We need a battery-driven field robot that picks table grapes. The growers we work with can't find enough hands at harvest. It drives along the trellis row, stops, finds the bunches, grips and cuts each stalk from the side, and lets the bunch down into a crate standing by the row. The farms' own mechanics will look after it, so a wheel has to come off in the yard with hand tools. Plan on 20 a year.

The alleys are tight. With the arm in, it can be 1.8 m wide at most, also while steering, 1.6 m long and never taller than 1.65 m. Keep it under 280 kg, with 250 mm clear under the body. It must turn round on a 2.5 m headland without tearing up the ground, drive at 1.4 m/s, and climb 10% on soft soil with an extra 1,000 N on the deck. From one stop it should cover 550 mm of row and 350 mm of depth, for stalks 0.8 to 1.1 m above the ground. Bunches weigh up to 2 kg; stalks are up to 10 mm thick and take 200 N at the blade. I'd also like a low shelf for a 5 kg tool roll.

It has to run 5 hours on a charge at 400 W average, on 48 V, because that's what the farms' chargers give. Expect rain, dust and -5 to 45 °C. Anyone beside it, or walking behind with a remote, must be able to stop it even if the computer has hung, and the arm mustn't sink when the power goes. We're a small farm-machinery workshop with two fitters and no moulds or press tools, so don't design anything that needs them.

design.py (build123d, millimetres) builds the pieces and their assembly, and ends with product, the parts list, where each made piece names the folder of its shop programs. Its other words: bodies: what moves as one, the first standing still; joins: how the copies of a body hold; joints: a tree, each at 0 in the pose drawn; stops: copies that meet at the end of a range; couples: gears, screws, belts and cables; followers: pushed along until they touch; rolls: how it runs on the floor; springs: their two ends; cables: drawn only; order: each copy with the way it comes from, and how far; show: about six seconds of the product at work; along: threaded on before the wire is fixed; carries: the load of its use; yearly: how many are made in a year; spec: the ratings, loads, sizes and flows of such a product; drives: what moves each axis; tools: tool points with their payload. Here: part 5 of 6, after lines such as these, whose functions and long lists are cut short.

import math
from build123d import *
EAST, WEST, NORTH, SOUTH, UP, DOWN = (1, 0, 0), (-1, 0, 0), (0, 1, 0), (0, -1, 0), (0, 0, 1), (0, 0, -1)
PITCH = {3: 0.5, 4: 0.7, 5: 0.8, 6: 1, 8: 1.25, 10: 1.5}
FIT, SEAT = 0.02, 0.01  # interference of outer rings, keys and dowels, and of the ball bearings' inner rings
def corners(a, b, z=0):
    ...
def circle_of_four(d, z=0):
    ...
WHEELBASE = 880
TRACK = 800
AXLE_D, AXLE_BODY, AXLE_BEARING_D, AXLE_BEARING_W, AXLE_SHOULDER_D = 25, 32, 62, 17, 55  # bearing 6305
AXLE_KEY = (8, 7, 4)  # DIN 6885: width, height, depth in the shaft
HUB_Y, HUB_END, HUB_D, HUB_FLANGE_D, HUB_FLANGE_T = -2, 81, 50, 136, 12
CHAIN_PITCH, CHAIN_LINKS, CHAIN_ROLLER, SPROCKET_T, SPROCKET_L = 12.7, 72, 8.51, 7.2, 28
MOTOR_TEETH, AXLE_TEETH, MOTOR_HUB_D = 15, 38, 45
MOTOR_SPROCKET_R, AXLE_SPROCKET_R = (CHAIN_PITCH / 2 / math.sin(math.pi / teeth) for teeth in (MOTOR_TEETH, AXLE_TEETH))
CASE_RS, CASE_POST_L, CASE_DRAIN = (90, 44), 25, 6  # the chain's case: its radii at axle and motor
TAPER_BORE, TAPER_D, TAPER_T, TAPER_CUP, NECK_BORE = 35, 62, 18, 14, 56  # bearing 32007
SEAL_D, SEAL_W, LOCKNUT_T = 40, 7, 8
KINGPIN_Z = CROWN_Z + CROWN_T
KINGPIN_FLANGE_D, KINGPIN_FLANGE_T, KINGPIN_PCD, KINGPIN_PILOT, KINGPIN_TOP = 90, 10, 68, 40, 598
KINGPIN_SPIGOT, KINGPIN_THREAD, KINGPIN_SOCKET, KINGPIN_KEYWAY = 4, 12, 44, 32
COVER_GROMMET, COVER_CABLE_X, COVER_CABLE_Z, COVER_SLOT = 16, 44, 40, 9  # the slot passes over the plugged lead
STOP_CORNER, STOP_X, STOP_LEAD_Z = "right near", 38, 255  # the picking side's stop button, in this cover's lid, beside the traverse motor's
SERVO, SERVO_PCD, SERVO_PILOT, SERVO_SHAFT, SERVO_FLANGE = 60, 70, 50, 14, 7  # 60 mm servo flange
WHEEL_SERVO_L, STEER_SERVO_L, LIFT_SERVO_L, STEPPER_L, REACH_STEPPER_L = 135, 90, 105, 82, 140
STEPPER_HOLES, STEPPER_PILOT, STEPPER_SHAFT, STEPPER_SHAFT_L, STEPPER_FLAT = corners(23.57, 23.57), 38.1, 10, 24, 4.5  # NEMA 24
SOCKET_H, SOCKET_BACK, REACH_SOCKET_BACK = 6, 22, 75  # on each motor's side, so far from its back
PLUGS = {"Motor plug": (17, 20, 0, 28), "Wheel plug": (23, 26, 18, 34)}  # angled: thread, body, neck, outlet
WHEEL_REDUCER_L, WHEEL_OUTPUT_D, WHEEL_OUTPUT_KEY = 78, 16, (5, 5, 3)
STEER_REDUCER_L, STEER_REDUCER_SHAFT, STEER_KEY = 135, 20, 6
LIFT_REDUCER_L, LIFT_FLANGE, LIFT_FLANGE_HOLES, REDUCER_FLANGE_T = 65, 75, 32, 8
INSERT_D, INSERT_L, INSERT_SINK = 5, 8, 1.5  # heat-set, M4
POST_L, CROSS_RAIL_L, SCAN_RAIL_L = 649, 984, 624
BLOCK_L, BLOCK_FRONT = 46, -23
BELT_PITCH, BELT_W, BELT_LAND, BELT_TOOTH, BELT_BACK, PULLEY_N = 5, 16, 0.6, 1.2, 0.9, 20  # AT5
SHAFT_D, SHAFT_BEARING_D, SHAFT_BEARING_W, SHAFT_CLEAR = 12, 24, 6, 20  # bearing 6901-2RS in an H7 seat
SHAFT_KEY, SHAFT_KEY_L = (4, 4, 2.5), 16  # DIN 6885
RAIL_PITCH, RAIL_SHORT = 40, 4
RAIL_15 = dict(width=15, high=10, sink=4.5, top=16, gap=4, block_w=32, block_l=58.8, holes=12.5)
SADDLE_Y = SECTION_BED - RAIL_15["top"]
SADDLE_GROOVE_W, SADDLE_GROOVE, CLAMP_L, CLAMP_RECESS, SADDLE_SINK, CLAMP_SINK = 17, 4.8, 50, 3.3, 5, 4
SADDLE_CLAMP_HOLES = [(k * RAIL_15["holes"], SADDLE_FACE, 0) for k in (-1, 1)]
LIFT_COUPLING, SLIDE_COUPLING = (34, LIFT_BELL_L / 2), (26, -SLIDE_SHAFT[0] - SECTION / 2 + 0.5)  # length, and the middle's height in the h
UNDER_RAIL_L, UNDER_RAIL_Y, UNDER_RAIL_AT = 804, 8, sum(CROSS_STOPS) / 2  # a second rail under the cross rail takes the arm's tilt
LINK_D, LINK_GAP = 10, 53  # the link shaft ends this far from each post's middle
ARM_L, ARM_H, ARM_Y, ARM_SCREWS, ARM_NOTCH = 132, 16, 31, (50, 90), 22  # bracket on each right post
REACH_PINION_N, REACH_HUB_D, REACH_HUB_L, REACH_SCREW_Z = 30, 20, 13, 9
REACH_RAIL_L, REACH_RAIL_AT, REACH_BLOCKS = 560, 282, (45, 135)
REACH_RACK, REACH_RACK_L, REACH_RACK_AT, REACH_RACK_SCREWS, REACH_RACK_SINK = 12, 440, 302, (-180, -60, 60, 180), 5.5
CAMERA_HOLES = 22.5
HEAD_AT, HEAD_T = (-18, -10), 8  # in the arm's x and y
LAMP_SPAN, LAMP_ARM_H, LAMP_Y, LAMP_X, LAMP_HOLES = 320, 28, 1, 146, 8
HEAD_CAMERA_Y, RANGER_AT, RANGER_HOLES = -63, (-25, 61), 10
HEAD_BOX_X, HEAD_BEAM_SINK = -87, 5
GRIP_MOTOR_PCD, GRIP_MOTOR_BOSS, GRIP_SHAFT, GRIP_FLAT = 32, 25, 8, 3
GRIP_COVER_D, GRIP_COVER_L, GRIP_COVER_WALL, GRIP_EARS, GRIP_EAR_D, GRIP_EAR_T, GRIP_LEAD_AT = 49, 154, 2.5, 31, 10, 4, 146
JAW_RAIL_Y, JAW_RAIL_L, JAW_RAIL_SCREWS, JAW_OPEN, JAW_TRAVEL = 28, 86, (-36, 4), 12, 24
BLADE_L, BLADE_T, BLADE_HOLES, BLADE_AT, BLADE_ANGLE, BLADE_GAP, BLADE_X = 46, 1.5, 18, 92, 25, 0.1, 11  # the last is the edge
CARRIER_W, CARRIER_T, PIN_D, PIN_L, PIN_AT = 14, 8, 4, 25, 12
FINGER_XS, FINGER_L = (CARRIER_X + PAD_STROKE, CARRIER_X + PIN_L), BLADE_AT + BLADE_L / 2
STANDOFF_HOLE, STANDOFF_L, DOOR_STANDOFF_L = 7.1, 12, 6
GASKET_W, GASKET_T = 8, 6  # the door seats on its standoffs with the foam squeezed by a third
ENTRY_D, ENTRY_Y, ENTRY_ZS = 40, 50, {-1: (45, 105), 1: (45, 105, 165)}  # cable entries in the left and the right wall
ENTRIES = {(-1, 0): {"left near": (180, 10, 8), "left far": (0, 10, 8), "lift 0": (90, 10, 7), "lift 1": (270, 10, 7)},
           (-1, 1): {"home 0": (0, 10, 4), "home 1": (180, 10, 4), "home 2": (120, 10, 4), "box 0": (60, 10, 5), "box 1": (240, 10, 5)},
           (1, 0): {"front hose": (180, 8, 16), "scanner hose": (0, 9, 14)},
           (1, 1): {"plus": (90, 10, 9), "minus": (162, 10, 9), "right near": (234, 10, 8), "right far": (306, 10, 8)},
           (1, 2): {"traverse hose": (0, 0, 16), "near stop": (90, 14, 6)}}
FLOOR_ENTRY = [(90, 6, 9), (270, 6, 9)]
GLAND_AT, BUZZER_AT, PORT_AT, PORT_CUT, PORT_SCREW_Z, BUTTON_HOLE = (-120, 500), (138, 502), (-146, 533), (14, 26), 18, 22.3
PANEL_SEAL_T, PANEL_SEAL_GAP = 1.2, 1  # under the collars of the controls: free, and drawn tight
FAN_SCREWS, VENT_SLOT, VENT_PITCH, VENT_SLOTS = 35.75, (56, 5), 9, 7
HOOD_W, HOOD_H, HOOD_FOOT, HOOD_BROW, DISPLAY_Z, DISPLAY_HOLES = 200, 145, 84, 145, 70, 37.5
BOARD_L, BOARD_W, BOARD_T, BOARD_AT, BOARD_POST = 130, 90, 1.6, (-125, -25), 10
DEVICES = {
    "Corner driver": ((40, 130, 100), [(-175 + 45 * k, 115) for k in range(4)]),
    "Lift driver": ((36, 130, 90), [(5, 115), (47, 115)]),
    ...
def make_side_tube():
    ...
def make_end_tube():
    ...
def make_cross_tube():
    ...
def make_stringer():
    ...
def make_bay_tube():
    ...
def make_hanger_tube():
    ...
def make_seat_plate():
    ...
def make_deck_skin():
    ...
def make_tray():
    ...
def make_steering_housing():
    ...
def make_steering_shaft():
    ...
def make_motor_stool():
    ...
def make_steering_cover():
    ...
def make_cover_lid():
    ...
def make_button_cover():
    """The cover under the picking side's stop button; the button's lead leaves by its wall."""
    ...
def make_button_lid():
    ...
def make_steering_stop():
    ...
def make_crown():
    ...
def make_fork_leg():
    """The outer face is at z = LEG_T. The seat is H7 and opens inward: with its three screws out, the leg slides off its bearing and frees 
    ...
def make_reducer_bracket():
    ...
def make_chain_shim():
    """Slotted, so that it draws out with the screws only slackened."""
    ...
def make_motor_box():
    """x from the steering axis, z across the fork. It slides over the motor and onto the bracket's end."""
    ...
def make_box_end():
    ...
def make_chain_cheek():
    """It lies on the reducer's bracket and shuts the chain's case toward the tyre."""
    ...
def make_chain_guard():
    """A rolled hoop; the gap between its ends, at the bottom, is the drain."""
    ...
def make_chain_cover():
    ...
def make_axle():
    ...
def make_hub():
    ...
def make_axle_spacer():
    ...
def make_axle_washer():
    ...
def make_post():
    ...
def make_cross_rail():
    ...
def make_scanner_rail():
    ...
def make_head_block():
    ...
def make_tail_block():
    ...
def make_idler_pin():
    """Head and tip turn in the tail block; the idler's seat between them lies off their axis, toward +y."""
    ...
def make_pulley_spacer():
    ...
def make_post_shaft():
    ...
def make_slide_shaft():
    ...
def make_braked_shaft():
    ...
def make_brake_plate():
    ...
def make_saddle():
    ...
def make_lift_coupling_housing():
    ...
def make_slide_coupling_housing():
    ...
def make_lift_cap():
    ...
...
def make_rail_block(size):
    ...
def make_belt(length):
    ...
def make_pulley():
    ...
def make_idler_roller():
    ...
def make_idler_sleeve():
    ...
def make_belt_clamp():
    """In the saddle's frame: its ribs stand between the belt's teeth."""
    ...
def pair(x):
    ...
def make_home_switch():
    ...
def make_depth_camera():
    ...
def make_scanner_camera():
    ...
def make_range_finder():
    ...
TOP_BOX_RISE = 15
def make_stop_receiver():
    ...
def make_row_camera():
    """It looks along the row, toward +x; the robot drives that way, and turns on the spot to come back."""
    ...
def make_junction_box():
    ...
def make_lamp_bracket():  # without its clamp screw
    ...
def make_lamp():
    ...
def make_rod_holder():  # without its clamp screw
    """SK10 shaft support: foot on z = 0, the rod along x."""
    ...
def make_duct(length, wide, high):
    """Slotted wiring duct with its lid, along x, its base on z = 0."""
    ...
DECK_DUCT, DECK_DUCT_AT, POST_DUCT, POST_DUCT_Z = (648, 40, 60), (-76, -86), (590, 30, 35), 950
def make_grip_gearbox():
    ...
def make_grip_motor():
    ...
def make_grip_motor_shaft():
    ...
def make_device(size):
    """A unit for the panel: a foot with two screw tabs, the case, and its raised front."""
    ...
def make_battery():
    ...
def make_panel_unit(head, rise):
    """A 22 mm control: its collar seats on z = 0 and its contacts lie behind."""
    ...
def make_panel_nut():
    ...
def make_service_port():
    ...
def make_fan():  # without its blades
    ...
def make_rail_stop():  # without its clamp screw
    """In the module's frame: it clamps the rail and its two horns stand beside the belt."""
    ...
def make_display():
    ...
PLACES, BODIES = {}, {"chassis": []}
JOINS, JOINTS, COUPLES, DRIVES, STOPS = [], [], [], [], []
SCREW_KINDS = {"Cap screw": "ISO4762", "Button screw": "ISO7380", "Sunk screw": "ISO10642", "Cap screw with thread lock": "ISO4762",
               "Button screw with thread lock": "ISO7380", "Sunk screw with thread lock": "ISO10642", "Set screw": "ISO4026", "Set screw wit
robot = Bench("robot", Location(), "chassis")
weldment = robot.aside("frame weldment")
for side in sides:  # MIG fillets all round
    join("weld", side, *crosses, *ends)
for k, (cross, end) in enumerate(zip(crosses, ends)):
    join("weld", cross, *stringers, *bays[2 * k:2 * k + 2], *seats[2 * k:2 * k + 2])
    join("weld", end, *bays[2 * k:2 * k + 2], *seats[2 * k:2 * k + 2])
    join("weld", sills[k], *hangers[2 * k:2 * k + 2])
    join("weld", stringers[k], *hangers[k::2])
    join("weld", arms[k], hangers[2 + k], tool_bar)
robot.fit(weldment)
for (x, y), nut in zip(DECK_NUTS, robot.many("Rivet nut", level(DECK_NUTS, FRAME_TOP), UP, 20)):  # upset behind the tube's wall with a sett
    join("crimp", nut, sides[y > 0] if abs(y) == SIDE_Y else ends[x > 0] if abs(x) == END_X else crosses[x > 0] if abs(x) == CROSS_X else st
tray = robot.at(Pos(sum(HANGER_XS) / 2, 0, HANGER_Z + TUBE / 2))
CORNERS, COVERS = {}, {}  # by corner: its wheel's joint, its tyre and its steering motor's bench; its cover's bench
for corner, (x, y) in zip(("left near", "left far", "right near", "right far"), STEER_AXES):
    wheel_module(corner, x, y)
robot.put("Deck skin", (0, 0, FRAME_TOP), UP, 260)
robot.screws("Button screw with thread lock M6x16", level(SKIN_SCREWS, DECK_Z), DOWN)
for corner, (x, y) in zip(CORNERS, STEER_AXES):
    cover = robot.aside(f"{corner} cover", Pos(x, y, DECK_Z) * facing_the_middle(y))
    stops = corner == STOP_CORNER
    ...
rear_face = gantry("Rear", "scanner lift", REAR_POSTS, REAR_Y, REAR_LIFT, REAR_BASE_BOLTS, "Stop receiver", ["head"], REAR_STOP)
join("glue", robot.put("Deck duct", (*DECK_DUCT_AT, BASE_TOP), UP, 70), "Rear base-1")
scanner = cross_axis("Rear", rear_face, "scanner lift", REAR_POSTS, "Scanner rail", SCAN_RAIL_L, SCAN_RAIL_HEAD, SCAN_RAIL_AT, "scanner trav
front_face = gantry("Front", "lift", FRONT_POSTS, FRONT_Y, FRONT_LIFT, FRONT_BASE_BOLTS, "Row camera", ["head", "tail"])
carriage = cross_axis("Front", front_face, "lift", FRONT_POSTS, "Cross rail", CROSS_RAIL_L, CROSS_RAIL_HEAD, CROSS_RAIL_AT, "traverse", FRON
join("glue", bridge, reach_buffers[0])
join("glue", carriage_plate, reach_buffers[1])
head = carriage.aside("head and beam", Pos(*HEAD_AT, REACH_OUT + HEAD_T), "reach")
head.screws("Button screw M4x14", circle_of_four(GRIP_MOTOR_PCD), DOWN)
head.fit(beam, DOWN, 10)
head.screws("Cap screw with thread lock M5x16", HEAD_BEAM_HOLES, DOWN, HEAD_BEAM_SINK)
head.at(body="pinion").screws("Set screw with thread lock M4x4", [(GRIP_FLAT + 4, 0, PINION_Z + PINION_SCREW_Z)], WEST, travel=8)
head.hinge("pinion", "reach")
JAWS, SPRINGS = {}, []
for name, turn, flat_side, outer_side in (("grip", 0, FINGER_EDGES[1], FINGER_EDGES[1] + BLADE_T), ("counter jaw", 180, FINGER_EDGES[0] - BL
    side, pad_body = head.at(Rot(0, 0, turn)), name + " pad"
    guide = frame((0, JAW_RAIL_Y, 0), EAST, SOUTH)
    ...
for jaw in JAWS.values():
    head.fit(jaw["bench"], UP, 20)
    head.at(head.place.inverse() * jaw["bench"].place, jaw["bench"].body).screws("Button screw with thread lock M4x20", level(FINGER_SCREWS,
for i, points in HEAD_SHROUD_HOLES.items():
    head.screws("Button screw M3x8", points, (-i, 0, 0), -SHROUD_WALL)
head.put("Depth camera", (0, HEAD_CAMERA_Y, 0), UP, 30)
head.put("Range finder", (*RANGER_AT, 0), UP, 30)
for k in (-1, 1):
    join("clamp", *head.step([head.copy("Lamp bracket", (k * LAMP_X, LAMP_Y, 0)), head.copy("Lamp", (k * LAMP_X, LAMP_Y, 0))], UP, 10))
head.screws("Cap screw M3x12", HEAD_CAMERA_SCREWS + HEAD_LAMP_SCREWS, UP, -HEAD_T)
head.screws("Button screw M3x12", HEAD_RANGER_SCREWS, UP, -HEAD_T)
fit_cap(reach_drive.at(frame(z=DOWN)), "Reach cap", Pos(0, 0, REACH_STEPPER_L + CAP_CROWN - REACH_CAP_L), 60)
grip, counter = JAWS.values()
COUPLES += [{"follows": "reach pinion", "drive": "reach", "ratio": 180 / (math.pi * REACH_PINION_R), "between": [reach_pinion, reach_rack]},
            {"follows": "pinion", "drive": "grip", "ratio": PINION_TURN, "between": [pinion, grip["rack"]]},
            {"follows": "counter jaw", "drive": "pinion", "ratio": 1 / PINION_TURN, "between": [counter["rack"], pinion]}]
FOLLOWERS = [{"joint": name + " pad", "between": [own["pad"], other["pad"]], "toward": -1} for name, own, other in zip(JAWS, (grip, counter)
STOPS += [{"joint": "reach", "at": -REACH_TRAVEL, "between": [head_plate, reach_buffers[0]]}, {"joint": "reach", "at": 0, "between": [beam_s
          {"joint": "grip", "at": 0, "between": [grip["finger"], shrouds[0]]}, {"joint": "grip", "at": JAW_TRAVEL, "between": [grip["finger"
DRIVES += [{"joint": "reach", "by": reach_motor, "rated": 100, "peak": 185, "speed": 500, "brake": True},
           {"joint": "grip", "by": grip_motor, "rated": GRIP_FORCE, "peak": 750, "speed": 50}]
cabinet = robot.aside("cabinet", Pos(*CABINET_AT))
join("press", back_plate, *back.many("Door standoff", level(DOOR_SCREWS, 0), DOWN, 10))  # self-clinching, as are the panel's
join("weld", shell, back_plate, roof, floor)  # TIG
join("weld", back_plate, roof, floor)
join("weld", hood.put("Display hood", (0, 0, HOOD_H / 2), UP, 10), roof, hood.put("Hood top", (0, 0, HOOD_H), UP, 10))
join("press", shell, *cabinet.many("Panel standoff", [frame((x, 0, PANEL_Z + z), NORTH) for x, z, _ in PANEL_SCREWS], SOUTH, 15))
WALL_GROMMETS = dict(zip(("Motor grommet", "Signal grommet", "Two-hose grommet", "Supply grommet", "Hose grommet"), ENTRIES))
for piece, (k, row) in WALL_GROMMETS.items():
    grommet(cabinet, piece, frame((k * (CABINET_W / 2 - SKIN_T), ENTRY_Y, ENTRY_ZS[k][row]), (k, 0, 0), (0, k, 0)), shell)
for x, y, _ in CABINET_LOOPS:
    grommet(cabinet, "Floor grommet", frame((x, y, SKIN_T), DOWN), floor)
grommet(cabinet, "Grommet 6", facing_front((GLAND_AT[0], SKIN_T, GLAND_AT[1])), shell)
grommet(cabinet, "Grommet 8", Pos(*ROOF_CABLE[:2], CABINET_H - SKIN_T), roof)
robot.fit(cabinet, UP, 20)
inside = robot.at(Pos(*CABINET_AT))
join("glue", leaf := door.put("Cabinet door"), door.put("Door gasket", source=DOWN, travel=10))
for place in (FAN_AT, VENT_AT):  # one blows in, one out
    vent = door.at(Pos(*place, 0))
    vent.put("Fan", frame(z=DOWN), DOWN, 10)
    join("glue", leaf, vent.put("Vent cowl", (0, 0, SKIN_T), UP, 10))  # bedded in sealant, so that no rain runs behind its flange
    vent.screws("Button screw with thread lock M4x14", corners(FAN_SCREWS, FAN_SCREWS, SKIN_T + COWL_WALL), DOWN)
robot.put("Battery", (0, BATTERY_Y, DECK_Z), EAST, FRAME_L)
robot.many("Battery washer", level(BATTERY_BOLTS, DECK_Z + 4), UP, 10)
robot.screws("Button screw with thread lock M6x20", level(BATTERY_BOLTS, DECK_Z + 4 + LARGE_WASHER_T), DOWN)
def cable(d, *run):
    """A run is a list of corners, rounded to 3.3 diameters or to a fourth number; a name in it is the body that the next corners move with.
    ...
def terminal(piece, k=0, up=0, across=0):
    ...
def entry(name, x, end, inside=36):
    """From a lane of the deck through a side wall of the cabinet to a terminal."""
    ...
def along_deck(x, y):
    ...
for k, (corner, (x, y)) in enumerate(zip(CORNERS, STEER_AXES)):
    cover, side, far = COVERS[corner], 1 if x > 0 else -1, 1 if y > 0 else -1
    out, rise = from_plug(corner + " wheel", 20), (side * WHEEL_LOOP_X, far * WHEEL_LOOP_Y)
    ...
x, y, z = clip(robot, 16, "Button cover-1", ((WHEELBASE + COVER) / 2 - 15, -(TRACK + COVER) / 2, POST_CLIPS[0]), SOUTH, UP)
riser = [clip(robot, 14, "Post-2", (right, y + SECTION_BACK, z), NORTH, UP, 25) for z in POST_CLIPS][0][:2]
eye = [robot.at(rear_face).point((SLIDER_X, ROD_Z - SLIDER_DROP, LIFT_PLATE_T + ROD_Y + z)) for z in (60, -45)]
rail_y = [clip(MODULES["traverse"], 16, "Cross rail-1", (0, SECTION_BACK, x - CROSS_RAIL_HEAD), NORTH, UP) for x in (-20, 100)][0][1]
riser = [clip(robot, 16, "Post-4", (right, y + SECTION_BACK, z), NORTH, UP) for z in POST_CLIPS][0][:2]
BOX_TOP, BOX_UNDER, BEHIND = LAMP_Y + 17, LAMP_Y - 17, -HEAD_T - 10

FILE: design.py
for d, run in ((4, [(12 - LAMP_X, LAMP_Y, 20), (31 - LAMP_X, LAMP_Y, 20), (31 - LAMP_X, 45, 20), (HEAD_BOX_X - 13, 45, BEHIND), (HEAD_BOX_X - 13, BOX_TOP, BEHIND)]),
               (4, [(LAMP_X - 12, LAMP_Y, 20), (LAMP_X - 31, LAMP_Y, 20), (LAMP_X - 31, -35, 20), (LAMP_X - 31, -35, BEHIND), (HEAD_BOX_X + 13, -35, BEHIND), (HEAD_BOX_X + 13, BOX_UNDER, BEHIND)]),
               (5, [(-43, HEAD_CAMERA_Y, 17), (HEAD_BOX_X, HEAD_CAMERA_Y, 17), (HEAD_BOX_X, HEAD_CAMERA_Y, BEHIND), (HEAD_BOX_X, BOX_UNDER, BEHIND)]),
               (4, [(RANGER_AT[0] - 17, RANGER_AT[1], 12), (HEAD_BOX_X, RANGER_AT[1], 12), (HEAD_BOX_X, RANGER_AT[1], BEHIND), (HEAD_BOX_X, BOX_TOP, BEHIND)]),
               (3.5, [(0, -8.4, -HEAD_T - 133), (0, -8.4, -HEAD_T - GRIP_LEAD_AT), (0, -40, -HEAD_T - GRIP_LEAD_AT), (-45, -30, BEHIND), (-45, LAMP_Y, BEHIND), (HEAD_BOX_X + 23, LAMP_Y, BEHIND)])):
    cable(d, "reach", *[head.point(p) for p in run])

# The picking side's stop button: out of its cover, down to the deck and along its right edge
STOP_LANE_X = WHEELBASE / 2 + 70
cable(6, *[COVERS[STOP_CORNER].point((STOP_X, out, STOP_LEAD_Z)) for out in (10, 95)], *along_deck(STOP_LANE_X, 95 - TRACK / 2),
      *entry("near stop", STOP_LANE_X, terminal("Safety relay", up=8)))


# ======== The pieces

def made(material, finish, **more):
    return {"material": material, "finish": finish, **more}


def bought(name, material, finish, grams, threads=()):
    return {"bought": name, "material": material, "finish": finish, "grams": grams, **({"threads": list(threads)} if threads else {})}


def tapped(points, way, size, depth, pitch=None, male=False):
    return [{"male": male, "d": size, "pitch": pitch or PITCH[size], "from": list(p), "to": list(Vector(p) + Vector(way) * depth)} for p in points]


STEEL, ALU, SHEET_ALU, PROFILE_ALU, SHAFT_STEEL = "mild steel S235", "aluminium 6061-T6", "aluminium 5052-H32", "aluminium 6063-T6", "steel C45"
BLACK, GREY, PALE, SILVER, DARK = "#1c1c1e paint", "#74767a paint", "#97999e paint", "anodised aluminium", "#1e1e20 aluminium"
MADE = {
    **{name: made(STEEL, BLACK) for name in ("Side tube", "End tube", "Cross tube", "Stringer", "Bay tube", "Hanger tube", "Seat plate")},
    "Deck skin": made(SHEET_ALU, BLACK), "Tray": made(SHEET_ALU, GREY),
    "Steering housing": made(ALU, GREY), "Motor stool": made(ALU, SILVER),
    "Steering shaft": made(SHAFT_STEEL, "zinc steel", threads=tapped([(0, 0, KINGPIN_TOP - KINGPIN_Z)], DOWN, TAPER_BORE, KINGPIN_THREAD, 1.5, True)),
    "Steering cover": made(PROFILE_ALU, BLACK), "Cover lid": made(SHEET_ALU, BLACK),
    "Button cover": made(PROFILE_ALU, BLACK), "Button lid": made(SHEET_ALU, BLACK),
    "Crown": made(ALU, GREY), "Fork leg": made(ALU, GREY), "Reducer bracket": made(ALU, DARK), "Steering stop": made(ALU, DARK),
    "Motor box": made(PROFILE_ALU, "#505256 paint"), "Box end": made(SHEET_ALU, "#505256 paint"),
    **{name: made(SHEET_ALU, BLACK) for name in ("Chain cheek", "Chain guard", "Chain cover")},
    "Chain shim": made("stainless steel 304", "stainless steel"), "Pulley spacer": made(STEEL, "zinc steel"),
    "Axle": made(SHAFT_STEEL, "zinc steel"), "Hub": made(ALU, DARK), "Axle spacer": made(STEEL, "zinc steel"), "Axle washer": made(STEEL, "zinc steel"),
    **{name: made(PROFILE_ALU, SILVER) for name in ("Post", "Cross rail", "Scanner rail")},
    **{name: made(ALU, DARK) for name in ("Head block", "Tail block", "Saddle", "Lift coupling housing", "Slide coupling housing", "Lift plate", "Carriage plate",
                                          "Reach gusset", "Reach motor plate", "Beam stop", "Camera mast", "Scanner plate", "Head plate", "Post foot", "Front base",
                                          "Rear base", "Brake plate")},
    **{name: made("stainless steel 304", "stainless steel") for name in ("Idler pin", "Post shaft", "Slide shaft", "Braked shaft", "Front link shaft", "Rear link shaft",
                                                                         "Front cable rod", "Rear cable rod")},
    **{name: made("PA12", "#dcdcd4 plastic") for name in ("Lift cap", "Slide cap", "Reach cap")},
    **{name: made("PA12", "black plastic") for name in ("Head shroud", "Grip cover", "Vent cowl")},
    "Front beam": made(PROFILE_ALU, DARK), "Rear beam": made(PROFILE_ALU, DARK), "Top arm": made(SHEET_ALU, BLACK),
    **{name: made(ALU, SILVER) for name in ("Carriage strip", "Carriage sole", "Reach beam", "Jaw finger", "Pad carrier")},
    "Jaw pad": made("rubber NBR", "grey rubber"), "Pad spring": made("stainless steel 304", "stainless steel"),
    "Pinion": made(SHAFT_STEEL, "zinc steel"), "Jaw rack": made(SHAFT_STEEL, "zinc steel"), "Blade": made("stainless steel 420", "stainless steel"),
    **{name: made(SHEET_ALU, PALE) for name in ("Cabinet shell", "Cabinet back", "Cabinet floor", "Cabinet roof", "Cabinet door", "Display hood", "Hood top")},
    "Mounting panel": made(SHEET_ALU, "aluminium"), "Control board": made("FR4", "green"),
}


def unit_parts(name, parts, material="steel and aluminium"):
    return {piece: bought(name, material, *rest) for piece, rest in parts.items()}


def motor_parts(piece, name, grams, length, plug="Motor plug", back=SOCKET_BACK):
    socket_thread = tapped([socket_at(length, back)], WEST, PLUGS[plug][0], SOCKET_H + 1, 1)
    return unit_parts(name, {piece + " stator": ("black paint", 0.75 * grams, socket_thread), piece + " rotor": ("steel", 0.25 * grams)})


def adapter_threads(place):
    return tapped([tuple((place * Pos(*p)).position) for p in circle_of_four(SERVO_PCD)], tuple(Plane(place).z_dir), 5, 12)


def block_threads(size):
    return tapped([(x, -size["top"], z) for x, z, _ in corners(size["holes"], size["holes"])], NORTH, 3, 4)


MODULE_LENGTHS = {"Post": POST_L, "Cross rail": CROSS_RAIL_L, "Scanner rail": SCAN_RAIL_L}
RAIL_LENGTHS = {**MODULE_LENGTHS, "Under": UNDER_RAIL_L, "Reach": REACH_RAIL_L, "Jaw": JAW_RAIL_L + RAIL_SHORT}
GROMMETS = {"Grommet 6": (COVER_GROMMET, [(0, 0, 6)]), "Grommet 8": (COVER_GROMMET, [(0, 0, 8)]),
            "Floor grommet": (ENTRY_D, FLOOR_ENTRY), **{piece: (ENTRY_D, list(ENTRIES[place].values())) for piece, place in WALL_GROMMETS.items()}}
PANEL_THREAD = tapped([(0, 0, 0)], DOWN, 22, 13, 1.5, True)
BOUGHT = {
    **{piece: {"bought": f"{SCREW_KINDS[piece.rpartition(' ')[0]]} {piece.rpartition(' ')[2]}"} for piece in PLACES if piece.rpartition(" ")[0] in SCREW_KINDS},
    "Wheel bolt": {"bought": "ISO4017 M10x30"}, "Wheel nut": {"bought": "ISO7040 M10"}, "Stop nut": {"bought": "ISO7040 M8"}, "Tapping screw": {"bought": "TAPPING 4.2x13"},
    "Insert": {"bought": f"INSERT M4x{INSERT_L}"}, "Buffer": {"bought": "FOOT 8x3"}, "Case standoff": {"bought": f"STANDOFF M5x{CASE_POST_L}"},
    "Door standoff": {"bought": f"STANDOFF M5x{DOOR_STANDOFF_L}"}, "Panel standoff": {"bought": f"STANDOFF M5x{STANDOFF_L}"},
    "Sealing washer": bought("sealing washer M6 x 16, stainless steel with bonded EPDM", "stainless steel", "stainless steel", 1.6),
    "Door gasket": bought(f"self-adhesive closed-cell EPDM foam strip {GASKET_W} x {GASKET_T}", "foam", "black rubber", 14),
    "Rivet nut": bought("blind rivet nut M6, small countersunk head, sheet 0.5-3, steel", "zinc steel", "zinc steel", 3.6, tapped([(0, 0, -7)], DOWN, 6, 7)),
    "Battery washer": bought("large or penny washer ISO7093 M6, 18 x 1.6, zinc steel", "zinc steel", "zinc steel", 2.8),
    "Shoulder screw": bought(f"shoulder screw {PIN_D} x {PIN_L}, thread M3, with thread lock, stainless steel", "stainless steel", "stainless steel", 3.6, tapped([(0, 0, 0)], DOWN, 3, PIN_THREAD, male=True)),
    "Sprocket washer": bought("mudguard washer 5.3 x 20 x 1.6", "zinc steel", "zinc steel", 3.6),
    "Board post": bought("hexagon standoff M3 x 10, male and female", "brass", "brass", 1.9, tapped([(0, 0, 0)], DOWN, 3, 6, male=True) + tapped([(0, 0, BOARD_POST)], DOWN, 3, 6)),
    **{f"Key {size}": bought(f"parallel key DIN6885 A {size.replace('x', ' x ')}, steel C45", "steel C45", "steel", grams) for size, grams in (("8x7x50", 21.2), ("8x7x25", 10.2), ("4x4x16", 1.9))},
    "Circlip": bought("shaft circlip DIN 471 12 x 1, groove 11.5 x 1.1", "spring steel", "blackened spring steel", 0.5),
    **{piece: bought(f"split push-in cable grommet for leads with plugs, {hole} mm hole, EPDM, pierced {' + '.join(str(d) for _, _, d in leads)}", "rubber EPDM", "black rubber", round(hole ** 2 / 160, 1))
       for piece, (hole, leads) in GROMMETS.items()},
    **{f"Cable clip {d}": bought(f"bonded cable clip for {d} mm, with strap, UV-proof", "PA6", "black plastic", 2) for d in (9, 14, 16)},
    "Cable slider": bought("festoon cable slider for a 10 mm rod, with cable clamp", "acetal (POM)", "black plastic", 17),
    **unit_parts("sealed deep groove ball bearing 6901-2RS C3, 12 x 24 x 6", {"Pulley bearing outer ring": ("ground steel", 7), "Pulley bearing inner ring": ("ground steel", 4)}, "bearing steel 100Cr6"),
    **unit_parts("sealed deep groove ball bearing 6305-2RS, 25 x 62 x 17", {"Axle bearing outer ring": ("#2c2c2e steel", 160), "Axle bearing inner ring": ("ground steel", 70)}, "bearing steel 100Cr6"),
    **unit_parts("taper roller bearing 32007, 35 x 62 x 18", {"Steering bearing cup": ("ground steel", 75), "Steering bearing cone": ("ground steel", 145)}, "bearing steel 100Cr6"),
    "Steering seal": bought("rotary shaft seal 40 x 62 x 7, type A, nbr", "rubber NBR", "black rubber", 27),
    "Lock nut": bought("bearing lock nut KM7 M35x1.5, self-locking", "steel", "steel", 60, tapped([(0, 0, 0)], UP, TAPER_BORE, LOCKNUT_T, 1.5)),
    "Tyre": bought("garden tractor wheel 16x6.50-8, tubeless lug tyre on a steel rim, 4 x 110", "rubber NR", "#262422 rubber", 3000),
    "Rim": bought("garden tractor wheel 16x6.50-8, tubeless lug tyre on a steel rim, 4 x 110", "steel", "black paint", 1600),
    "Chain": bought(f"roller chain 08B-1, simplex, {CHAIN_LINKS} pitches", "steel", "grey steel", 630),
    "Axle sprocket": bought(f"sprocket 08B-1, {AXLE_TEETH} teeth, plate wheel on a welded hub, bore 25, keyway 8", "steel C45", "blackened steel", 1250),
    "Motor sprocket": bought(f"sprocket 08B-1, {MOTOR_TEETH} teeth, bore 16, keyway 5", "steel C45", "blackened steel", 360),
    **motor_parts("Wheel servo", "servo motor 48 V 400 W, 1.27 N m, 3000 rpm, 60 flange, IP65, with encoder and spring brake 1.3 N m", 1650, WHEEL_SERVO_L, "Wheel plug"),
    **motor_parts("Steering servo", "servo motor 48 V 200 W, 0.64 N m, 3000 rpm, 60 flange, IP65, with absolute encoder", 900, STEER_SERVO_L),
    **motor_parts("Lift servo", "servo motor 48 V 200 W, 0.64 N m, 3000 rpm, 60 flange, IP65, with absolute encoder and spring brake 1.3 N m", 1200, LIFT_SERVO_L),
    **{piece: bought(f"angled keyed hybrid plug M{PLUGS[piece][0]}, {amps} A, for power, brake and encoder, IP67", "zinc", "nickel", grams, tapped([(0, 0, 0)], DOWN, PLUGS[piece][0], SOCKET_H, 1, True))
       for piece, amps, grams in (("Motor plug", 14, 55), ("Wheel plug", 30, 130))},
    **unit_parts("planetary reducer, size 60, 15:1, 40 N m, 1.5 kN radial on the shaft, IP65, with clamp hub", {
        "Wheel reducer housing": ("aluminium", 750, tapped(circle_of_four(SERVO_PCD), DOWN, 5, 12) + adapter_threads(Pos(0, 0, -WHEEL_REDUCER_L))),
        "Wheel reducer output": ("steel", 380, tapped([(0, 0, WHEEL_OUTPUT_L - 0.5)], DOWN, 5, 12.5)), "Wheel reducer input": ("steel", 90)}),
    **unit_parts("planetary reducer, size 80, 100:1, 75 N m, with clamp hub", {
        "Steering reducer housing": ("steel", 1700, adapter_threads(Pos(0, 0, -STEER_REDUCER_L))), "Steering reducer output": ("steel", 800), "Steering reducer input": ("steel", 90)}),
    **unit_parts("planetary reducer, size 60, 15:1, 25 N m, with clamp hub", {
        "Lift reducer housing": ("black paint", 620, adapter_threads(Pos(0, 0, -LIFT_REDUCER_L))), "Lift reducer output": ("steel", 190), "Lift reducer input": ("steel", 90)}),
    **motor_parts("Stepper", "closed-loop stepper motor NEMA 24, 3 N m, 48 V 4 A, IP65, with encoder", 1350, STEPPER_L),
    **motor_parts("Reach stepper", "closed-loop stepper motor NEMA 24, 3 N m, 48 V 4 A, IP65, with encoder and spring brake 1.5 N m", 1800, REACH_STEPPER_L, back=REACH_SOCKET_BACK),
    **unit_parts("enclosed spring brake 24 V 7 W, 1 N m, bore 12 with keyway, IP65", {"Brake body": ("black paint", 360), "Brake rotor": ("steel", 50)}),
    "Reach rack": bought(f"rack module 1, {REACH_RACK} x {REACH_RACK} x {REACH_RACK_L}, tapped M4, stainless steel", "stainless steel", "stainless steel", 450,
                         tapped(REACH_RACK_THREADS, SOUTH, 4, REACH_RACK_THREAD)),
    "Reach pinion": bought(f"spur gear module 1, {REACH_PINION_N} teeth, bore 10, hub tapped M5, stainless steel", "stainless steel", "stainless steel", 80,
                           tapped([(REACH_HUB_D / 2, 0, REACH_SCREW_Z)], WEST, 5, (REACH_HUB_D - STEPPER_SHAFT) / 2)),
    **unit_parts("planetary gear motor 42 mm, 24 V, 60 rpm, 5 N m, encoder", {
        "Grip gearbox": ("steel", 350, tapped(circle_of_four(GRIP_MOTOR_PCD), DOWN, 4, 8)), "Grip motor": ("black paint", 352), "Grip motor shaft": ("steel", 11.8)}, "steel and zinc"),
    "Lift coupling": bought("jaw coupling with clamp hubs 28 x 34, bores 12 and 14, 12 N m", "aluminium", "aluminium", 45),
    "Slide coupling": bought("jaw coupling with clamp hubs 25 x 26, bores 12 and 10, 5 N m", "aluminium", "aluminium", 28),
    "Link coupling": bought("rigid coupling with clamp hubs 22 x 28, bores 12 and 10, 12 N m", "aluminium", "aluminium", 22),
    **{name + " guide rail": bought(f"profile rail miniature 15, stainless, {length - RAIL_SHORT} long", "hardened stainless steel", "ground steel", round(1.06 * length))
       for name, length in RAIL_LENGTHS.items()},
    "Rail block": bought("carriage for profile rail miniature 15, long, stainless, with seals, 6.37 kN", "hardened stainless steel", "ground steel", 92, block_threads(RAIL_15)),
    **{name + " belt": {**bought(f"timing belt AT5, 5 mm pitch, 16 wide, steel cords, {2 * (length + BLOCK_L) + PULLEY_N * BELT_PITCH} long", "TPU", "black rubber", round(0.12 * length)), "flexible": True}
       for name, length in MODULE_LENGTHS.items()},
    "Pulley": bought("timing pulley AT5, 20 teeth, 16 mm belt, bore 12, keyway", "aluminium 6061", "aluminium", 30),
    **unit_parts("flanged idler pulley with ball bearings, 28 x 16 mm belt, bore 10", {"Idler sleeve": ("steel", 20), "Idler roller": ("aluminium", 24)}),
    "Belt clamp": bought("belt clamp plate AT5, 16 mm belt", "aluminium", "aluminium", 12, tapped([(x, SADDLE_Y - CLAMP_RECESS, 0) for x, _, _ in SADDLE_CLAMP_HOLES], NORTH, 3, CLAMP_RECESS)),
    "Rail stop": bought("clamp-on end stop for profile rail miniature 15, with clamp screw", "aluminium", "black paint", 25),
    "Rod holder": bought("shaft support SK10 with clamp screw", "aluminium", "aluminium", 24),
    "Home switch": bought("inductive home switch 24 V, 5 mm on any metal, IP67", "PBT", "#b8502c plastic", 20),
    "Deck duct": bought("slotted wiring duct 40 x 60 with lid, on elastic foam tape", "PVC", "#9a9ca0 plastic", 260),
    "Post duct": bought("slotted wiring duct 30 x 35 with lid, on elastic foam tape", "PVC", "#77797c plastic", 170),
    "Depth camera": bought("colour and depth camera, Ethernet, 24 V 3 W, IP65", "aluminium", "black paint", 110, tapped(pair(CAMERA_HOLES), UP, 3, 8)),
    "Scanner camera": bought("colour and depth camera, Ethernet, 24 V 6 W, IP65", "aluminium", "aluminium", 160, tapped(pair(CAMERA_HOLES), UP, 3, 8)),
    "Range finder": bought("laser distance sensor 24 V 1 W, IP67", "aluminium", "aluminium", 35, tapped(pair(RANGER_HOLES), UP, 3, 8)),
    **{piece: bought(name, "aluminium", "black paint", 120, tapped([(k * (ARM_SCREWS[1] - ARM_SCREWS[0]) / 2, -TOP_BOX_RISE, 0) for k in (-1, 1)], UP, 4, 8))
       for piece, name in (("Row camera", "wide-angle camera, Ethernet, 24 V 3 W, IP65"), ("Stop receiver", "radio stop and remote set: receiver 24 V 2 W, IP65, with its paired handset"))},
    "Junction box": bought("harness junction box, six plugs, IP67", "PBT", "#1f8f7a plastic", 45),
    **unit_parts("LED fill lamp 24 V 3 W with clamp bracket, IP67", {"Lamp bracket": ("aluminium", 50, tapped(pair(LAMP_HOLES), UP, 3, 8)), "Lamp": ("black paint", 30)}, "aluminium"),
    "Battery": bought("lithium iron phosphate battery 48 V 50 Ah with management board, protection, thermistor and charging socket, IP65", "steel", "black paint", 23000),
    "Corner driver": bought("two-channel servo driver 48 V 2 x 30 A, CAN, with safe torque off and a brake output on its own 24 V input", "aluminium", "black paint", 520),
    "Lift driver": bought("servo driver 48 V 20 A, CAN, with safe torque off and a brake output on its own 24 V input", "aluminium", "black paint", 380),
    "Stepper driver": bought("closed-loop stepper driver 48 V 6 A, CAN, with safe torque off and a brake output on its own 24 V input", "aluminium", "black paint", 280),
    "Computer": bought("vision computer 24 V 60 W with CAN, USB and Ethernet, inertial sensor", "aluminium", "#3a3c40 paint", 1200),
    "Brake chopper": bought("brake chopper 48 V, switching at 60 V, with resistor 100 W, 1.5 kW peak", "aluminium", "aluminium", 320),
    "Converter": bought("DC converter 48 V to 24 V, 360 W", "aluminium", "aluminium", 800),

    "Contactor": bought("DC contactor 48 V 150 A, coil 24 V 6 W, with precharge resistor", "PA6", "black plastic", 430),
    "Main fuse": bought("fuse 80 A 58 V in its holder", "PA6", "black plastic", 90),
    "Converter fuse": bought("fuse 15 A 58 V in its holder", "PA6", "black plastic", 30),
    "Bus block": bought("distribution block, two poles, 125 A, with branch fuses", "PA6", "blue plastic", 260),
    "Safety relay": bought("two-channel safety relay 24 V, with three forced contacts of 8 A", "PA6", "yellow plastic", 200),
    "Harness terminal": bought("harness socket, 24 ways and Ethernet", "PA6", "grey plastic", 110),
    "Emergency stop button": bought("emergency stop button 22 mm, 40 mm head, twist release, 2 NC", "PA6", "red plastic", 56, PANEL_THREAD),
    "Isolator switch": bought("battery isolator switch 22 mm, 48 V 100 A", "PA6", "black plastic", 110, PANEL_THREAD),
    "Buzzer": bought("panel buzzer 22 mm, 24 V 0.5 W", "PA6", "black plastic", 25, PANEL_THREAD),
    "Panel seal": bought(f"flat sealing ring for 22 mm controls, 30 x 22 x {PANEL_SEAL_T}, EPDM", "rubber EPDM", "black rubber", 0.5),
    "Panel nut": bought("hex lock nut M22x1.5", "PA6", "grey plastic", 3, tapped([(0, 0, 0)], UP, 22, 5, 1.5)),
    "Service port": bought("flanged panel socket, Ethernet, with seal, cap and brass inserts", "PA6", "black plastic", 20, tapped([(0, k * PORT_SCREW_Z, 0) for k in (-1, 1)], UP, 3, 5)),
    "Fan": bought("fan 80 x 25, 24 V 2 W, with filter mat and threaded corners", "PBT", "black plastic", 85, tapped(corners(FAN_SCREWS, FAN_SCREWS), UP, 4, 25)),
    "Display": bought("touch display 7 inch, 24 V 8 W, IP65, VESA 75", "aluminium", "black paint", 650, tapped(corners(DISPLAY_HOLES, DISPLAY_HOLES), UP, 4, 8)),
}


def each(piece, shape):
    """The copies of a piece, at their places."""
    return [place * shape for place in PLACES[piece]]


if __name__ == "__main__":
    assembly = Compound(children=[
        *each("Side tube", make_side_tube()),  # Side tube
        *each("Cross tube", make_cross_tube()),  # Cross tube
        *each("Stringer", make_stringer()),  # Stringer
        *each("Bay tube", make_bay_tube()),  # Bay tube
        *each("End tube", make_end_tube()),  # End tube
        *each("Seat plate", make_seat_plate()),  # Seat plate
        *each("Hanger tube", make_hanger_tube()),  # Hanger tube
        *each("Tray", make_tray()),  # Tray
        *each("Steering housing", make_steering_housing()),  # Steering housing
        *each("Steering shaft", make_steering_shaft()),  # Steering shaft
        *each("Crown", make_crown()),  # Crown
        *each("Steering stop", make_steering_stop()),  # Steering stop
        *each("Reducer bracket", make_reducer_bracket()),  # Reducer bracket
        *each("Chain shim", make_chain_shim()),  # Chain shim
        *each("Motor box", make_motor_box()),  # Motor box
        *each("Box end", make_box_end()),  # Box end
        *each("Fork leg", make_fork_leg()),  # Fork leg
        *each("Axle", make_axle()),  # Axle
        *each("Hub", make_hub()),  # Hub
        *each("Chain cheek", make_chain_cheek()),  # Chain cheek
        *each("Axle spacer", make_axle_spacer()),  # Axle spacer
        *each("Chain guard", make_chain_guard()),  # Chain guard
        *each("Chain cover", make_chain_cover()),  # Chain cover
        *each("Axle washer", make_axle_washer()),  # Axle washer
        *each("Motor stool", make_motor_stool()),  # Motor stool
        *each("Deck skin", make_deck_skin()),  # Deck skin
        *each("Steering cover", make_steering_cover()),  # Steering cover
        *each("Cover lid", make_cover_lid()),  # Cover lid
        *each("Button cover", make_button_cover()),  # Button cover
        *each("Button lid", make_button_lid()),  # Button lid
        *each("Rear base", make_rear_base()),  # Rear base
        *each("Post", make_post()),  # Post
        *each("Head block", make_head_block()),  # Head block
        *each("Post shaft", make_post_shaft()),  # Post shaft
        *each("Pulley spacer", make_pulley_spacer()),  # Pulley spacer
        *each("Tail block", make_tail_block()),  # Tail block
        *each("Idler pin", make_idler_pin()),  # Idler pin
        *each("Saddle", make_saddle()),  # Saddle
        *each("Rear link shaft", make_rear_link_shaft()),  # Rear link shaft
        *each("Post foot", make_post_foot()),  # Post foot
        *each("Rear beam", make_rear_beam()),  # Rear beam
        *each("Lift coupling housing", make_lift_coupling_housing()),  # Lift coupling housing
        *each("Lift cap", make_lift_cap()),  # Lift cap
        *each("Top arm", make_top_arm()),  # Top arm
        *each("Scanner rail", make_scanner_rail()),  # Scanner rail
        *each("Slide shaft", make_slide_shaft()),  # Slide shaft
        *each("Slide coupling housing", make_slide_coupling_housing()),  # Slide coupling housing
        *each("Slide cap", make_slide_cap()),  # Slide cap
        *each("Lift plate", make_lift_plate()),  # Lift plate
        *each("Rear cable rod", make_rear_cable_rod()),  # Rear cable rod
        *each("Scanner plate", make_scanner_plate()),  # Scanner plate
        *each("Front base", make_front_base()),  # Front base
        *each("Front link shaft", make_front_link_shaft()),  # Front link shaft
        *each("Front beam", make_front_beam()),  # Front beam
        *each("Cross rail", make_cross_rail()),  # Cross rail
        *each("Braked shaft", make_braked_shaft()),  # Braked shaft
        *each("Brake plate", make_brake_plate()),  # Brake plate
        *each("Front cable rod", make_front_cable_rod()),  # Front cable rod
        *each("Carriage plate", make_carriage_plate()),  # Carriage plate
        *each("Reach gusset", make_reach_gusset()),  # Reach gusset
        *each("Carriage strip", make_carriage_strip()),  # Carriage strip
        *each("Carriage sole", make_carriage_sole()),  # Carriage sole
        *each("Reach motor plate", make_reach_motor_plate()),  # Reach motor plate
        *each("Camera mast", make_camera_mast()),  # Camera mast
        *each("Reach beam", make_reach_beam()),  # Reach beam
        *each("Beam stop", make_beam_stop()),  # Beam stop
        *each("Reach cap", make_reach_cap()),  # Reach cap
        *each("Grip cover", make_grip_cover()),  # Grip cover
        *each("Head plate", make_head_plate()),  # Head plate
        *each("Pinion", make_pinion()),  # Pinion
        *each("Jaw rack", make_jaw_rack()),  # Jaw rack
        *each("Jaw finger", make_jaw_finger()),  # Jaw finger
        *each("Head shroud", make_head_shroud()),  # Head shroud
        *each("Pad carrier", make_pad_carrier()),  # Pad carrier
        *each("Pad spring", make_pad_spring()),  # Pad spring
        *each("Jaw pad", make_jaw_pad()),  # Jaw pad
        *each("Blade", make_blade()),  # Blade
        *each("Cabinet shell", make_cabinet_shell()),  # Cabinet shell
        *each("Cabinet back", make_cabinet_back()),  # Cabinet back
        *each("Cabinet roof", make_cabinet_roof()),  # Cabinet roof
        *each("Cabinet floor", make_cabinet_floor()),  # Cabinet floor
        *each("Display hood", make_display_hood()),  # Display hood
        *each("Hood top", make_hood_top()),  # Hood top
        *each("Mounting panel", make_mounting_panel()),  # Mounting panel
        *each("Control board", make_control_board()),  # Control board
        *each("Cabinet door", make_cabinet_door()),  # Cabinet door
        *each("Vent cowl", make_vent_cowl()),  # Vent cowl
        *each("Rivet nut", make_rivet_nut()),  # Rivet nut
        *each("Tapping screw", make_tapping_screw()),  # Tapping screw
        *each("Steering bearing cup", make_taper_cup()),  # Steering bearing cup
        *each("Steering bearing cone", make_taper_cone()),  # Steering bearing cone
        *each("Steering seal", make_shaft_seal()),  # Steering seal
        *each("Lock nut", make_lock_nut()),  # Lock nut
        *each("Wheel reducer housing", make_wheel_reducer()),  # Wheel reducer housing
        *each("Wheel reducer output", make_wheel_output()),  # Wheel reducer output
        *each("Wheel reducer input", make_reducer_input()),  # Wheel reducer input
        *each("Wheel servo stator", make_servo_stator(WHEEL_SERVO_L, "Wheel plug")),  # Wheel servo stator
        *each("Wheel servo rotor", make_servo_rotor(WHEEL_SERVO_L)),  # Wheel servo rotor
        *each("Motor sprocket", make_sprocket(MOTOR_TEETH, MOTOR_SPROCKET_R, MOTOR_HUB_D, WHEEL_OUTPUT_D, WHEEL_OUTPUT_KEY)),  # Motor sprocket
        *each("Sprocket washer", ring(20, 5.3, 0, LARGE_WASHER_T)),  # Sprocket washer
        *each("Case standoff", ring(STANDOFF_HOLE, 5, 0, CASE_POST_L)),  # Case standoff
        *each("Wheel plug", make_plug("Wheel plug")),  # Wheel plug
        *each("Motor plug", make_plug("Motor plug")),  # Motor plug
        *each("Stop nut", make_nylon_nut(8, 13, 9.2)),  # Stop nut
        *each("Key 8x7x50", make_key(AXLE_KEY, 50)),  # Key 8x7x50
        *each("Rim", make_rim()),  # Rim
        *each("Tyre", make_tyre()),  # Tyre
        *each("Wheel bolt", make_wheel_bolt()),  # Wheel bolt
        *each("Wheel nut", make_nylon_nut(10, 16, 11.4)),  # Wheel nut
        *each("Key 8x7x25", make_key(AXLE_KEY, 25)),  # Key 8x7x25
        *each("Axle sprocket", make_sprocket(AXLE_TEETH, AXLE_SPROCKET_R, HUB_D, AXLE_D + FIT, AXLE_KEY)),  # Axle sprocket
        *each("Chain", make_chain()),  # Chain
        *each("Axle bearing outer ring", make_outer_ring(AXLE_D, AXLE_BEARING_D, AXLE_BEARING_W)),  # Axle bearing outer ring
        *each("Axle bearing inner ring", make_inner_ring(AXLE_D, AXLE_BEARING_D, AXLE_BEARING_W)),  # Axle bearing inner ring
        *each("Steering reducer housing", make_steering_reducer()),  # Steering reducer housing
        *each("Steering reducer output", make_steering_output()),  # Steering reducer output
        *each("Steering reducer input", make_reducer_input()),  # Steering reducer input
        *each("Steering servo stator", make_servo_stator(STEER_SERVO_L)),  # Steering servo stator
        *each("Steering servo rotor", make_servo_rotor(STEER_SERVO_L)),  # Steering servo rotor
        *each("Grommet 8", make_grommet(*GROMMETS["Grommet 8"])),  # Grommet 8
        *each("Post guide rail", make_module_rail(POST_L)),  # Post guide rail
        *each("Rail block", make_rail_block(RAIL_15)),  # Rail block
        *each("Rail stop", make_rail_stop()),  # Rail stop
        *each("Pulley", make_pulley()),  # Pulley
        *each("Key 4x4x16", make_key(SHAFT_KEY, SHAFT_KEY_L)),  # Key 4x4x16
        *each("Pulley bearing outer ring", make_outer_ring(SHAFT_D, SHAFT_BEARING_D, SHAFT_BEARING_W)),  # Pulley bearing outer ring
        *each("Pulley bearing inner ring", make_inner_ring(SHAFT_D, SHAFT_BEARING_D, SHAFT_BEARING_W)),  # Pulley bearing inner ring
        *each("Circlip", make_circlip()),  # Circlip
        *each("Idler sleeve", make_idler_sleeve()),  # Idler sleeve
        *each("Idler roller", make_idler_roller()),  # Idler roller
        *each("Belt clamp", make_belt_clamp()),  # Belt clamp
        *each("Post belt", make_belt(POST_L)),  # Post belt
        *each("Buffer", make_buffer()),  # Buffer
        *each("Home switch", make_home_switch()),  # Home switch
        *each("Link coupling", make_coupling(22, 28, (SHAFT_D, LINK_D))),  # Link coupling
        *each("Lift coupling", make_coupling(28, LIFT_COUPLING[0], (SHAFT_D, SERVO_SHAFT))),  # Lift coupling
        *each("Lift reducer housing", make_lift_reducer()),  # Lift reducer housing
        *each("Lift reducer output", make_lift_output()),  # Lift reducer output
        *each("Lift reducer input", make_reducer_input()),  # Lift reducer input
        *each("Lift servo stator", make_servo_stator(LIFT_SERVO_L)),  # Lift servo stator
        *each("Lift servo rotor", make_servo_rotor(LIFT_SERVO_L)),  # Lift servo rotor
        *each("Insert", make_insert()),  # Insert
        *each("Stop receiver", make_stop_receiver()),  # Stop receiver
        *each("Post duct", make_duct(*POST_DUCT)),  # Post duct
        *each("Deck duct", make_duct(*DECK_DUCT)),  # Deck duct
        *each("Scanner rail guide rail", make_module_rail(SCAN_RAIL_L)),  # Scanner rail guide rail
        *each("Scanner rail belt", make_belt(SCAN_RAIL_L)),  # Scanner rail belt
        *each("Slide coupling", make_coupling(25, SLIDE_COUPLING[0], (SHAFT_D, STEPPER_SHAFT))),  # Slide coupling
        *each("Stepper stator", make_stepper_stator(STEPPER_L)),  # Stepper stator
        *each("Stepper rotor", make_stepper_rotor(STEPPER_L)),  # Stepper rotor
        *each("Rod holder", make_rod_holder()),  # Rod holder
        *each("Cable slider", make_cable_slider()),  # Cable slider
        *each("Scanner camera", make_scanner_camera()),  # Scanner camera
        *each("Row camera", make_row_camera()),  # Row camera
        *each("Cross rail guide rail", make_module_rail(CROSS_RAIL_L)),  # Cross rail guide rail
        *each("Cross rail belt", make_belt(CROSS_RAIL_L)),  # Cross rail belt
        *each("Under guide rail", make_module_rail(UNDER_RAIL_L)),  # Under guide rail
        *each("Brake body", make_brake_body()),  # Brake body
        *each("Brake rotor", make_brake_rotor()),  # Brake rotor
        *each("Depth camera", make_depth_camera()),  # Depth camera
        *each("Reach guide rail", make_module_rail(REACH_RAIL_L)),  # Reach guide rail
        *each("Reach rack", make_reach_rack()),  # Reach rack
        *each("Reach pinion", make_reach_pinion()),  # Reach pinion
        *each("Reach stepper stator", make_stepper_stator(REACH_STEPPER_L, REACH_SOCKET_BACK)),  # Reach stepper stator
        *each("Reach stepper rotor", make_stepper_rotor(REACH_STEPPER_L, STEPPER_FLAT)),  # Reach stepper rotor
        *each("Junction box", make_junction_box()),  # Junction box
        *each("Grip gearbox", make_grip_gearbox()),  # Grip gearbox
        *each("Grip motor", make_grip_motor()),  # Grip motor
        *each("Grip motor shaft", make_grip_motor_shaft()),  # Grip motor shaft
        *each("Jaw guide rail", make_rail(RAIL_15, JAW_RAIL_L, JAW_RAIL_SCREWS)),  # Jaw guide rail
        *each("Shoulder screw", make_shoulder_screw()),  # Shoulder screw
        *each("Range finder", make_range_finder()),  # Range finder
        *each("Lamp bracket", make_lamp_bracket()),  # Lamp bracket
        *each("Lamp", make_lamp()),  # Lamp
        *each("Door standoff", make_door_standoff()),  # Door standoff
        *each("Panel standoff", make_panel_standoff()),  # Panel standoff
        *each("Motor grommet", make_grommet(*GROMMETS["Motor grommet"])),  # Motor grommet
        *each("Signal grommet", make_grommet(*GROMMETS["Signal grommet"])),  # Signal grommet
        *each("Two-hose grommet", make_grommet(*GROMMETS["Two-hose grommet"])),  # Two-hose grommet
        *each("Supply grommet", make_grommet(*GROMMETS["Supply grommet"])),  # Supply grommet
        *each("Hose grommet", make_grommet(*GROMMETS["Hose grommet"])),  # Hose grommet
        *each("Floor grommet", make_grommet(*GROMMETS["Floor grommet"])),  # Floor grommet
        *each("Grommet 6", make_grommet(*GROMMETS["Grommet 6"])),  # Grommet 6
        *each("Service port", make_service_port()),  # Service port
        *each("Panel seal", ring(30, 22, 0, PANEL_SEAL_T)),  # Panel seal
        *each("Buzzer", make_panel_unit(30, 12)),  # Buzzer
        *each("Panel nut", make_panel_nut()),  # Panel nut
        *each("Emergency stop button", make_panel_unit(40, 39)),  # Emergency stop button
        *each("Isolator switch", make_panel_unit(34, 30)),  # Isolator switch
        *each("Display", make_display()),  # Display
        *each("Sealing washer", make_sealing_washer()),  # Sealing washer
        *each("Corner driver", make_device(DEVICES["Corner driver"][0])),  # Corner driver
        *each("Lift driver", make_device(DEVICES["Lift driver"][0])),  # Lift driver
        *each("Stepper driver", make_device(DEVICES["Stepper driver"][0])),  # Stepper driver
        *each("Computer", make_device(DEVICES["Computer"][0])),  # Computer
        *each("Brake chopper", make_device(DEVICES["Brake chopper"][0])),  # Brake chopper
        *each("Converter", make_device(DEVICES["Converter"][0])),  # Converter
        *each("Contactor", make_device(DEVICES["Contactor"][0])),  # Contactor
        *each("Main fuse", make_device(DEVICES["Main fuse"][0])),  # Main fuse
        *each("Converter fuse", make_device(DEVICES["Converter fuse"][0])),  # Converter fuse
        *each("Bus block", make_device(DEVICES["Bus block"][0])),  # Bus block
        *each("Safety relay", make_device(DEVICES["Safety relay"][0])),  # Safety relay
        *each("Harness terminal", make_device(DEVICES["Harness terminal"][0])),  # Harness terminal
        *each("Board post", make_board_post()),  # Board post
        *each("Door gasket", make_door_gasket()),  # Door gasket
        *each("Fan", make_fan()),  # Fan
        *each("Battery", make_battery()),  # Battery
        *each("Battery washer", ring(18, 6.4, 0, LARGE_WASHER_T)),  # Battery washer
        *each("Cable clip 9", make_cable_clip(9)),  # Cable clip 9
        *each("Cable clip 16", make_cable_clip(16)),  # Cable clip 16
        *each("Cable clip 14", make_cable_clip(14)),  # Cable clip 14
        *each("Button screw M3x6", make_button_screw(3, 6)),  # Button screw M3x6
        *each("Button screw M3x8", make_button_screw(3, 8)),  # Button screw M3x8
        *each("Button screw M3x12", make_button_screw(3, 12)),  # Button screw M3x12
        *each("Button screw with thread lock M4x6", make_button_screw(4, 6)),  # Button screw with thread lock M4x6
        *each("Button screw with thread lock M4x8", make_button_screw(4, 8)),  # Button screw with thread lock M4x8
        *each("Button screw with thread lock M4x10", make_button_screw(4, 10)),  # Button screw with thread lock M4x10
        *each("Button screw M4x14", make_button_screw(4, 14)),  # Button screw M4x14
        *each("Button screw with thread lock M4x14", make_button_screw(4, 14)),  # Button screw with thread lock M4x14
        *each("Button screw M4x16", make_button_screw(4, 16)),  # Button screw M4x16
        *each("Button screw with thread lock M4x20", make_button_screw(4, 20)),  # Button screw with thread lock M4x20
        *each("Button screw with thread lock M5x8", make_button_screw(5, 8)),  # Button screw with thread lock M5x8
        *each("Button screw with thread lock M5x10", make_button_screw(5, 10)),  # Button screw with thread lock M5x10
        *each("Button screw with thread lock M5x12", make_button_screw(5, 12)),  # Button screw with thread lock M5x12
        *each("Button screw M5x16", make_button_screw(5, 16)),  # Button screw M5x16
        *each("Button screw with thread lock M5x20", make_button_screw(5, 20)),  # Button screw with thread lock M5x20
        *each("Button screw with thread lock M5x25", make_button_screw(5, 25)),  # Button screw with thread lock M5x25
        *each("Button screw with thread lock M6x16", make_button_screw(6, 16)),  # Button screw with thread lock M6x16
        *each("Button screw with thread lock M6x20", make_button_screw(6, 20)),  # Button screw with thread lock M6x20
        *each("Button screw with thread lock M8x20", make_button_screw(8, 20)),  # Button screw with thread lock M8x20
        *each("Cap screw M3x8", make_cap_screw(3, 8)),  # Cap screw M3x8
        *each("Cap screw M3x10", make_cap_screw(3, 10)),  # Cap screw M3x10
        *each("Cap screw M3x12", make_cap_screw(3, 12)),  # Cap screw M3x12
        *each("Cap screw M3x20", make_cap_screw(3, 20)),  # Cap screw M3x20
        *each("Cap screw M3x25", make_cap_screw(3, 25)),  # Cap screw M3x25
        *each("Cap screw M3x35", make_cap_screw(3, 35)),  # Cap screw M3x35
        *each("Cap screw M4x14", make_cap_screw(4, 14)),  # Cap screw M4x14
        *each("Cap screw M4x30", make_cap_screw(4, 30)),  # Cap screw M4x30
        *each("Cap screw M4x40", make_cap_screw(4, 40)),  # Cap screw M4x40
        *each("Cap screw with thread lock M5x12", make_cap_screw(5, 12)),  # Cap screw with thread lock M5x12
        *each("Cap screw M5x16", make_cap_screw(5, 16)),  # Cap screw M5x16
        *each("Cap screw with thread lock M5x16", make_cap_screw(5, 16)),  # Cap screw with thread lock M5x16
        *each("Cap screw M5x20", make_cap_screw(5, 20)),  # Cap screw M5x20
        *each("Cap screw M5x25", make_cap_screw(5, 25)),  # Cap screw M5x25
        *each("Cap screw M5x30", make_cap_screw(5, 30)),  # Cap screw M5x30
        *each("Cap screw M5x50", make_cap_screw(5, 50)),  # Cap screw M5x50
        *each("Cap screw M6x16", make_cap_screw(6, 16)),  # Cap screw M6x16
        *each("Cap screw M6x20", make_cap_screw(6, 20)),  # Cap screw M6x20
        *each("Cap screw M6x80", make_cap_screw(6, 80)),  # Cap screw M6x80
        *each("Cap screw M8x20", make_cap_screw(8, 20)),  # Cap screw M8x20
        *each("Set screw with thread lock M4x4", make_set_screw(4, 4)),  # Set screw with thread lock M4x4
        *each("Set screw M4x12", make_set_screw(4, 12)),  # Set screw M4x12
        *each("Set screw with thread lock M5x5", make_set_screw(5, 5)),  # Set screw with thread lock M5x5
        *each("Set screw with thread lock M5x12", make_set_screw(5, 12)),  # Set screw with thread lock M5x12
        *each("Sunk screw with thread lock M4x12", make_sunk_screw(4, 12)),  # Sunk screw with thread lock M4x12
        *each("Sunk screw M5x20", make_sunk_screw(5, 20)),  # Sunk screw M5x20
        *each("Sunk screw with thread lock M5x25", make_sunk_screw(5, 25)),  # Sunk screw with thread lock M5x25
        *each("Sunk screw with thread lock M8x20", make_sunk_screw(8, 20)),  # Sunk screw with thread lock M8x20
        *each("Sunk screw with thread lock M8x30", make_sunk_screw(8, 30)),  # Sunk screw with thread lock M8x30
    ])

product = {
    "name": "Agricultural field picking robot with four steered wheels",
    "yearly": 20,
    "pieces": {**{name: {"folder": name.lower().replace(" ", "_"), **entry} for name, entry in MADE.items()}, **BOUGHT},
    "bodies": BODIES,
    "joins": JOINS,
    "joints": JOINTS,
    "stops": STOPS,
    "couples": COUPLES,
    "followers": FOLLOWERS,
    "springs": SPRINGS,
    "drives": DRIVES,
    "rolls": {"along": [1, 0, 0], "wheels": [[wheel, tyre] for wheel, tyre, _ in CORNERS.values()]},
    "tools": [{"on": "Jaw finger-1", "at": grip["bench"].point((FINGER_XS[0], 0, BLADE_AT)), "payload_kg": 2}],
